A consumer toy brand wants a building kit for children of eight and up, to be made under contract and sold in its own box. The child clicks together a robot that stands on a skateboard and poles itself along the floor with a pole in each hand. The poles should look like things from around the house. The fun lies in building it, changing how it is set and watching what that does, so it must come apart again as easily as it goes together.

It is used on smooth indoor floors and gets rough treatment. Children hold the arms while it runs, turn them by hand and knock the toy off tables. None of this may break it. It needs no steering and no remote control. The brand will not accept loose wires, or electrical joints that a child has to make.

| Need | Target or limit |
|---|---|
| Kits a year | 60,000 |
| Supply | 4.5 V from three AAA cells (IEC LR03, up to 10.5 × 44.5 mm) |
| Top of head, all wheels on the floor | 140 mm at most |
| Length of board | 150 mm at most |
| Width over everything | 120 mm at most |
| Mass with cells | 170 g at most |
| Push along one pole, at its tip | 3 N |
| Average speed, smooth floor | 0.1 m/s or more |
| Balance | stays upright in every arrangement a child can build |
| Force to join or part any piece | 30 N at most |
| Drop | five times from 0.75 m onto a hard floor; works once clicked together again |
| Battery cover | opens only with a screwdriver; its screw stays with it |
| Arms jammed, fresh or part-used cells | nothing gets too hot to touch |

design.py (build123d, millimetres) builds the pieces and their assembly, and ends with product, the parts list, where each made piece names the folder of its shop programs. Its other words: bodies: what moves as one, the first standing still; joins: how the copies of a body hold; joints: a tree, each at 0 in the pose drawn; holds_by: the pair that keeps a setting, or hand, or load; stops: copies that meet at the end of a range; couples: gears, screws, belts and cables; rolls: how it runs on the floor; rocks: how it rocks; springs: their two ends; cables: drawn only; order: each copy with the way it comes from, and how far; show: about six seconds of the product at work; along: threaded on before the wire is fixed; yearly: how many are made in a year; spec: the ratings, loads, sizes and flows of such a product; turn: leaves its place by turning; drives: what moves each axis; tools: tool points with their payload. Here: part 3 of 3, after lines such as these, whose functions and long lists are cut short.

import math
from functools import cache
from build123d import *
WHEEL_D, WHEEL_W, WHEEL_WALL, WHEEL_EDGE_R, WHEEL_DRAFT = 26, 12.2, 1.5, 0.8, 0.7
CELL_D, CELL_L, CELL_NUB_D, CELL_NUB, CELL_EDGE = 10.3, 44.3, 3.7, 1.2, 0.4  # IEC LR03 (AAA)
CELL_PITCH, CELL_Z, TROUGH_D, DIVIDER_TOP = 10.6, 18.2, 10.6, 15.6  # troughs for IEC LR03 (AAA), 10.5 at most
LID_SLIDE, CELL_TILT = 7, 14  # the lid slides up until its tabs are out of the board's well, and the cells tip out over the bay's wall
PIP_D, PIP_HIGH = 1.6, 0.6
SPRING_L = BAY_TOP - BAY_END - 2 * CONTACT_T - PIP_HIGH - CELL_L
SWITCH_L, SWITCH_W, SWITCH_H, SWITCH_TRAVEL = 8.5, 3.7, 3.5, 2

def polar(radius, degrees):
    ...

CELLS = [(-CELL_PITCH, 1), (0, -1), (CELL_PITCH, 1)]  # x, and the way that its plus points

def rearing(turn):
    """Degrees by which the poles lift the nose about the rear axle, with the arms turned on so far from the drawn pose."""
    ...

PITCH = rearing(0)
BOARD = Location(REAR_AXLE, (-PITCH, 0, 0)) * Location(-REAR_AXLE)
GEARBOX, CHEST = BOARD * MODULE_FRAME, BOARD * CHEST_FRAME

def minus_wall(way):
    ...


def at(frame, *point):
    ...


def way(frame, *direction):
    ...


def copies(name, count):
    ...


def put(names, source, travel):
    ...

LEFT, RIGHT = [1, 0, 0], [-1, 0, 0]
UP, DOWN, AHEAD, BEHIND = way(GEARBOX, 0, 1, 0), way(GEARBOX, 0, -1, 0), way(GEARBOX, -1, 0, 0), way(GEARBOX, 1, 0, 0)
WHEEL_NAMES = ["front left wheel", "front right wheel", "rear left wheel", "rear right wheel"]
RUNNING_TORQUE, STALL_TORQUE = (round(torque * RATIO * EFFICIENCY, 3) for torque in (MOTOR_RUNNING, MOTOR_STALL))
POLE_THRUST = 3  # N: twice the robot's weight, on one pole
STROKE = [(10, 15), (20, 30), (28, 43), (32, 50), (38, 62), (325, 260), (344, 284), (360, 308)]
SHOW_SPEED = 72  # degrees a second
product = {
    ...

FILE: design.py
    # Tray, switch, fuse and motor are soldered up on the bench, and the teeth greased before the left housing goes on.
    "order": [
        {"group": "bridge top", "steps": [{"put": ["Bridge contact-1"]}, put("Contact spring-2", DOWN, 5)]},
        {"group": "bridge bottom", "steps": [{"put": ["Bridge contact-2"]}, put("Contact spring-3", UP, 5)]},
        {"group": "minus contact", "steps": [{"put": ["End contact-2"]}, put("Contact spring-1", UP, 5)]},
        {"group": "tray", "steps": [{"put": ["Battery tray-1"]}, put("Lid nut-1", BEHIND, 10), put("End contact-1", AHEAD, 20),
                                    put("@bridge top", AHEAD, 20), put("@bridge bottom", AHEAD, 20), put("@minus contact", AHEAD, 20)]},
        {"group": "switch", "steps": [{"put": ["Switch-1", "Switch lever-1"]}, put("Slider-1", DOWN, 10)]},
        {"group": "tray and switch", "steps": [{"put": ["@tray"]}, put("@switch", BEHIND, 15), put("Fuse-1", BEHIND, 15)]},
        {"group": "motor", "steps": [{"put": ["Motor-1", "Motor shaft-1"]}, put("Motor pinion-1", UP, 12), put("Capacitor-1", DOWN, 10)]},
        {"group": "shaft", "steps": [{"put": ["Output shaft-1"]}, put("Coupling-2", RIGHT, 15)]},
        {"group": "module", "steps": [
            {"put": ["Right housing-1"]}, put("@tray and switch", LEFT, 40), put("@shaft", LEFT, 45), put("Gear pin-1", LEFT, 35),
            put("Crown gear-1", LEFT, 35), put("@motor", LEFT, 35), put("Second gear-1", LEFT, 35), put("Third gear-1", LEFT, 30),
            put("Clutch pinion-1", LEFT, 25), put("Output gear-1", LEFT, 25), put("Coupling-1", LEFT, 20), put("Left housing-1", LEFT, 30),
            put(copies("Housing screw", 4), LEFT, 30)]},
        {"group": "umbrella", "steps": [{"put": ["Umbrella-1"]}, put("Cap-1", DOWN, 12)]},
        {"group": "broom", "steps": [{"put": ["Broom-1"]}, put("Cap-2", DOWN, 12)]},
        {"put": ["Board-1"]}, put(["Wheel-1", "Wheel-3"], LEFT, 20), put(["Wheel-2", "Wheel-4"], RIGHT, 20),
        put("@module", UP, 40), put("Head-1", UP, 15), put("Left arm-1", LEFT, 25), put("Right arm-1", RIGHT, 25),
        put("@umbrella", AHEAD, 20), put("@broom", AHEAD, 20),
        *[{**put(copy, way(GEARBOX, *polar(1, 90 + CELL_TILT), 0), 30),
           "turn": {"at": at(CHEST, x, minus_wall(plus) + plus * SPRING_L - (plus < 0) * CELL_L, CELL_Z + PIP_D / 2), "axis": LEFT,
                    "angle": CELL_TILT}} for copy, (x, plus) in zip(copies("Cell", 3), CELLS)],
        {"put": ["Battery lid-1"], "path": [way(GEARBOX, 0, LID_SLIDE, 0), way(BOARD, 0, -20, 1)]},
        put("Lid screw-1", AHEAD, 15),
    ],
    # The motor turns the arms one way without end, about 75 times a minute, and the nose rises and falls with each stroke.
    "show": [
        {"move": {"switch": SWITCH_TRAVEL}, "seconds": 0.4},
        *[{"move": {"shoulder": turn, "rock": PITCH - rearing(turn), "roll": travel,
                    **dict.fromkeys(WHEEL_NAMES[:2], math.degrees(2 * travel / WHEEL_D))},
           "seconds": (turn - last) / SHOW_SPEED, "steady": True}
          for (last, _), (turn, travel) in zip([(0, 0)] + STROKE, STROKE)],
        {"move": {"switch": 0}, "seconds": 0.4},
    ],
    "spec": {"grams": 150, "volts": 4.5, "loads": [{"joint": "shoulder", "newton_metres": STALL_TORQUE},
                                                   *[{"on": copy, "newtons": POLE_THRUST, "way": UP} for copy in copies("Cap", 2)]]},
}
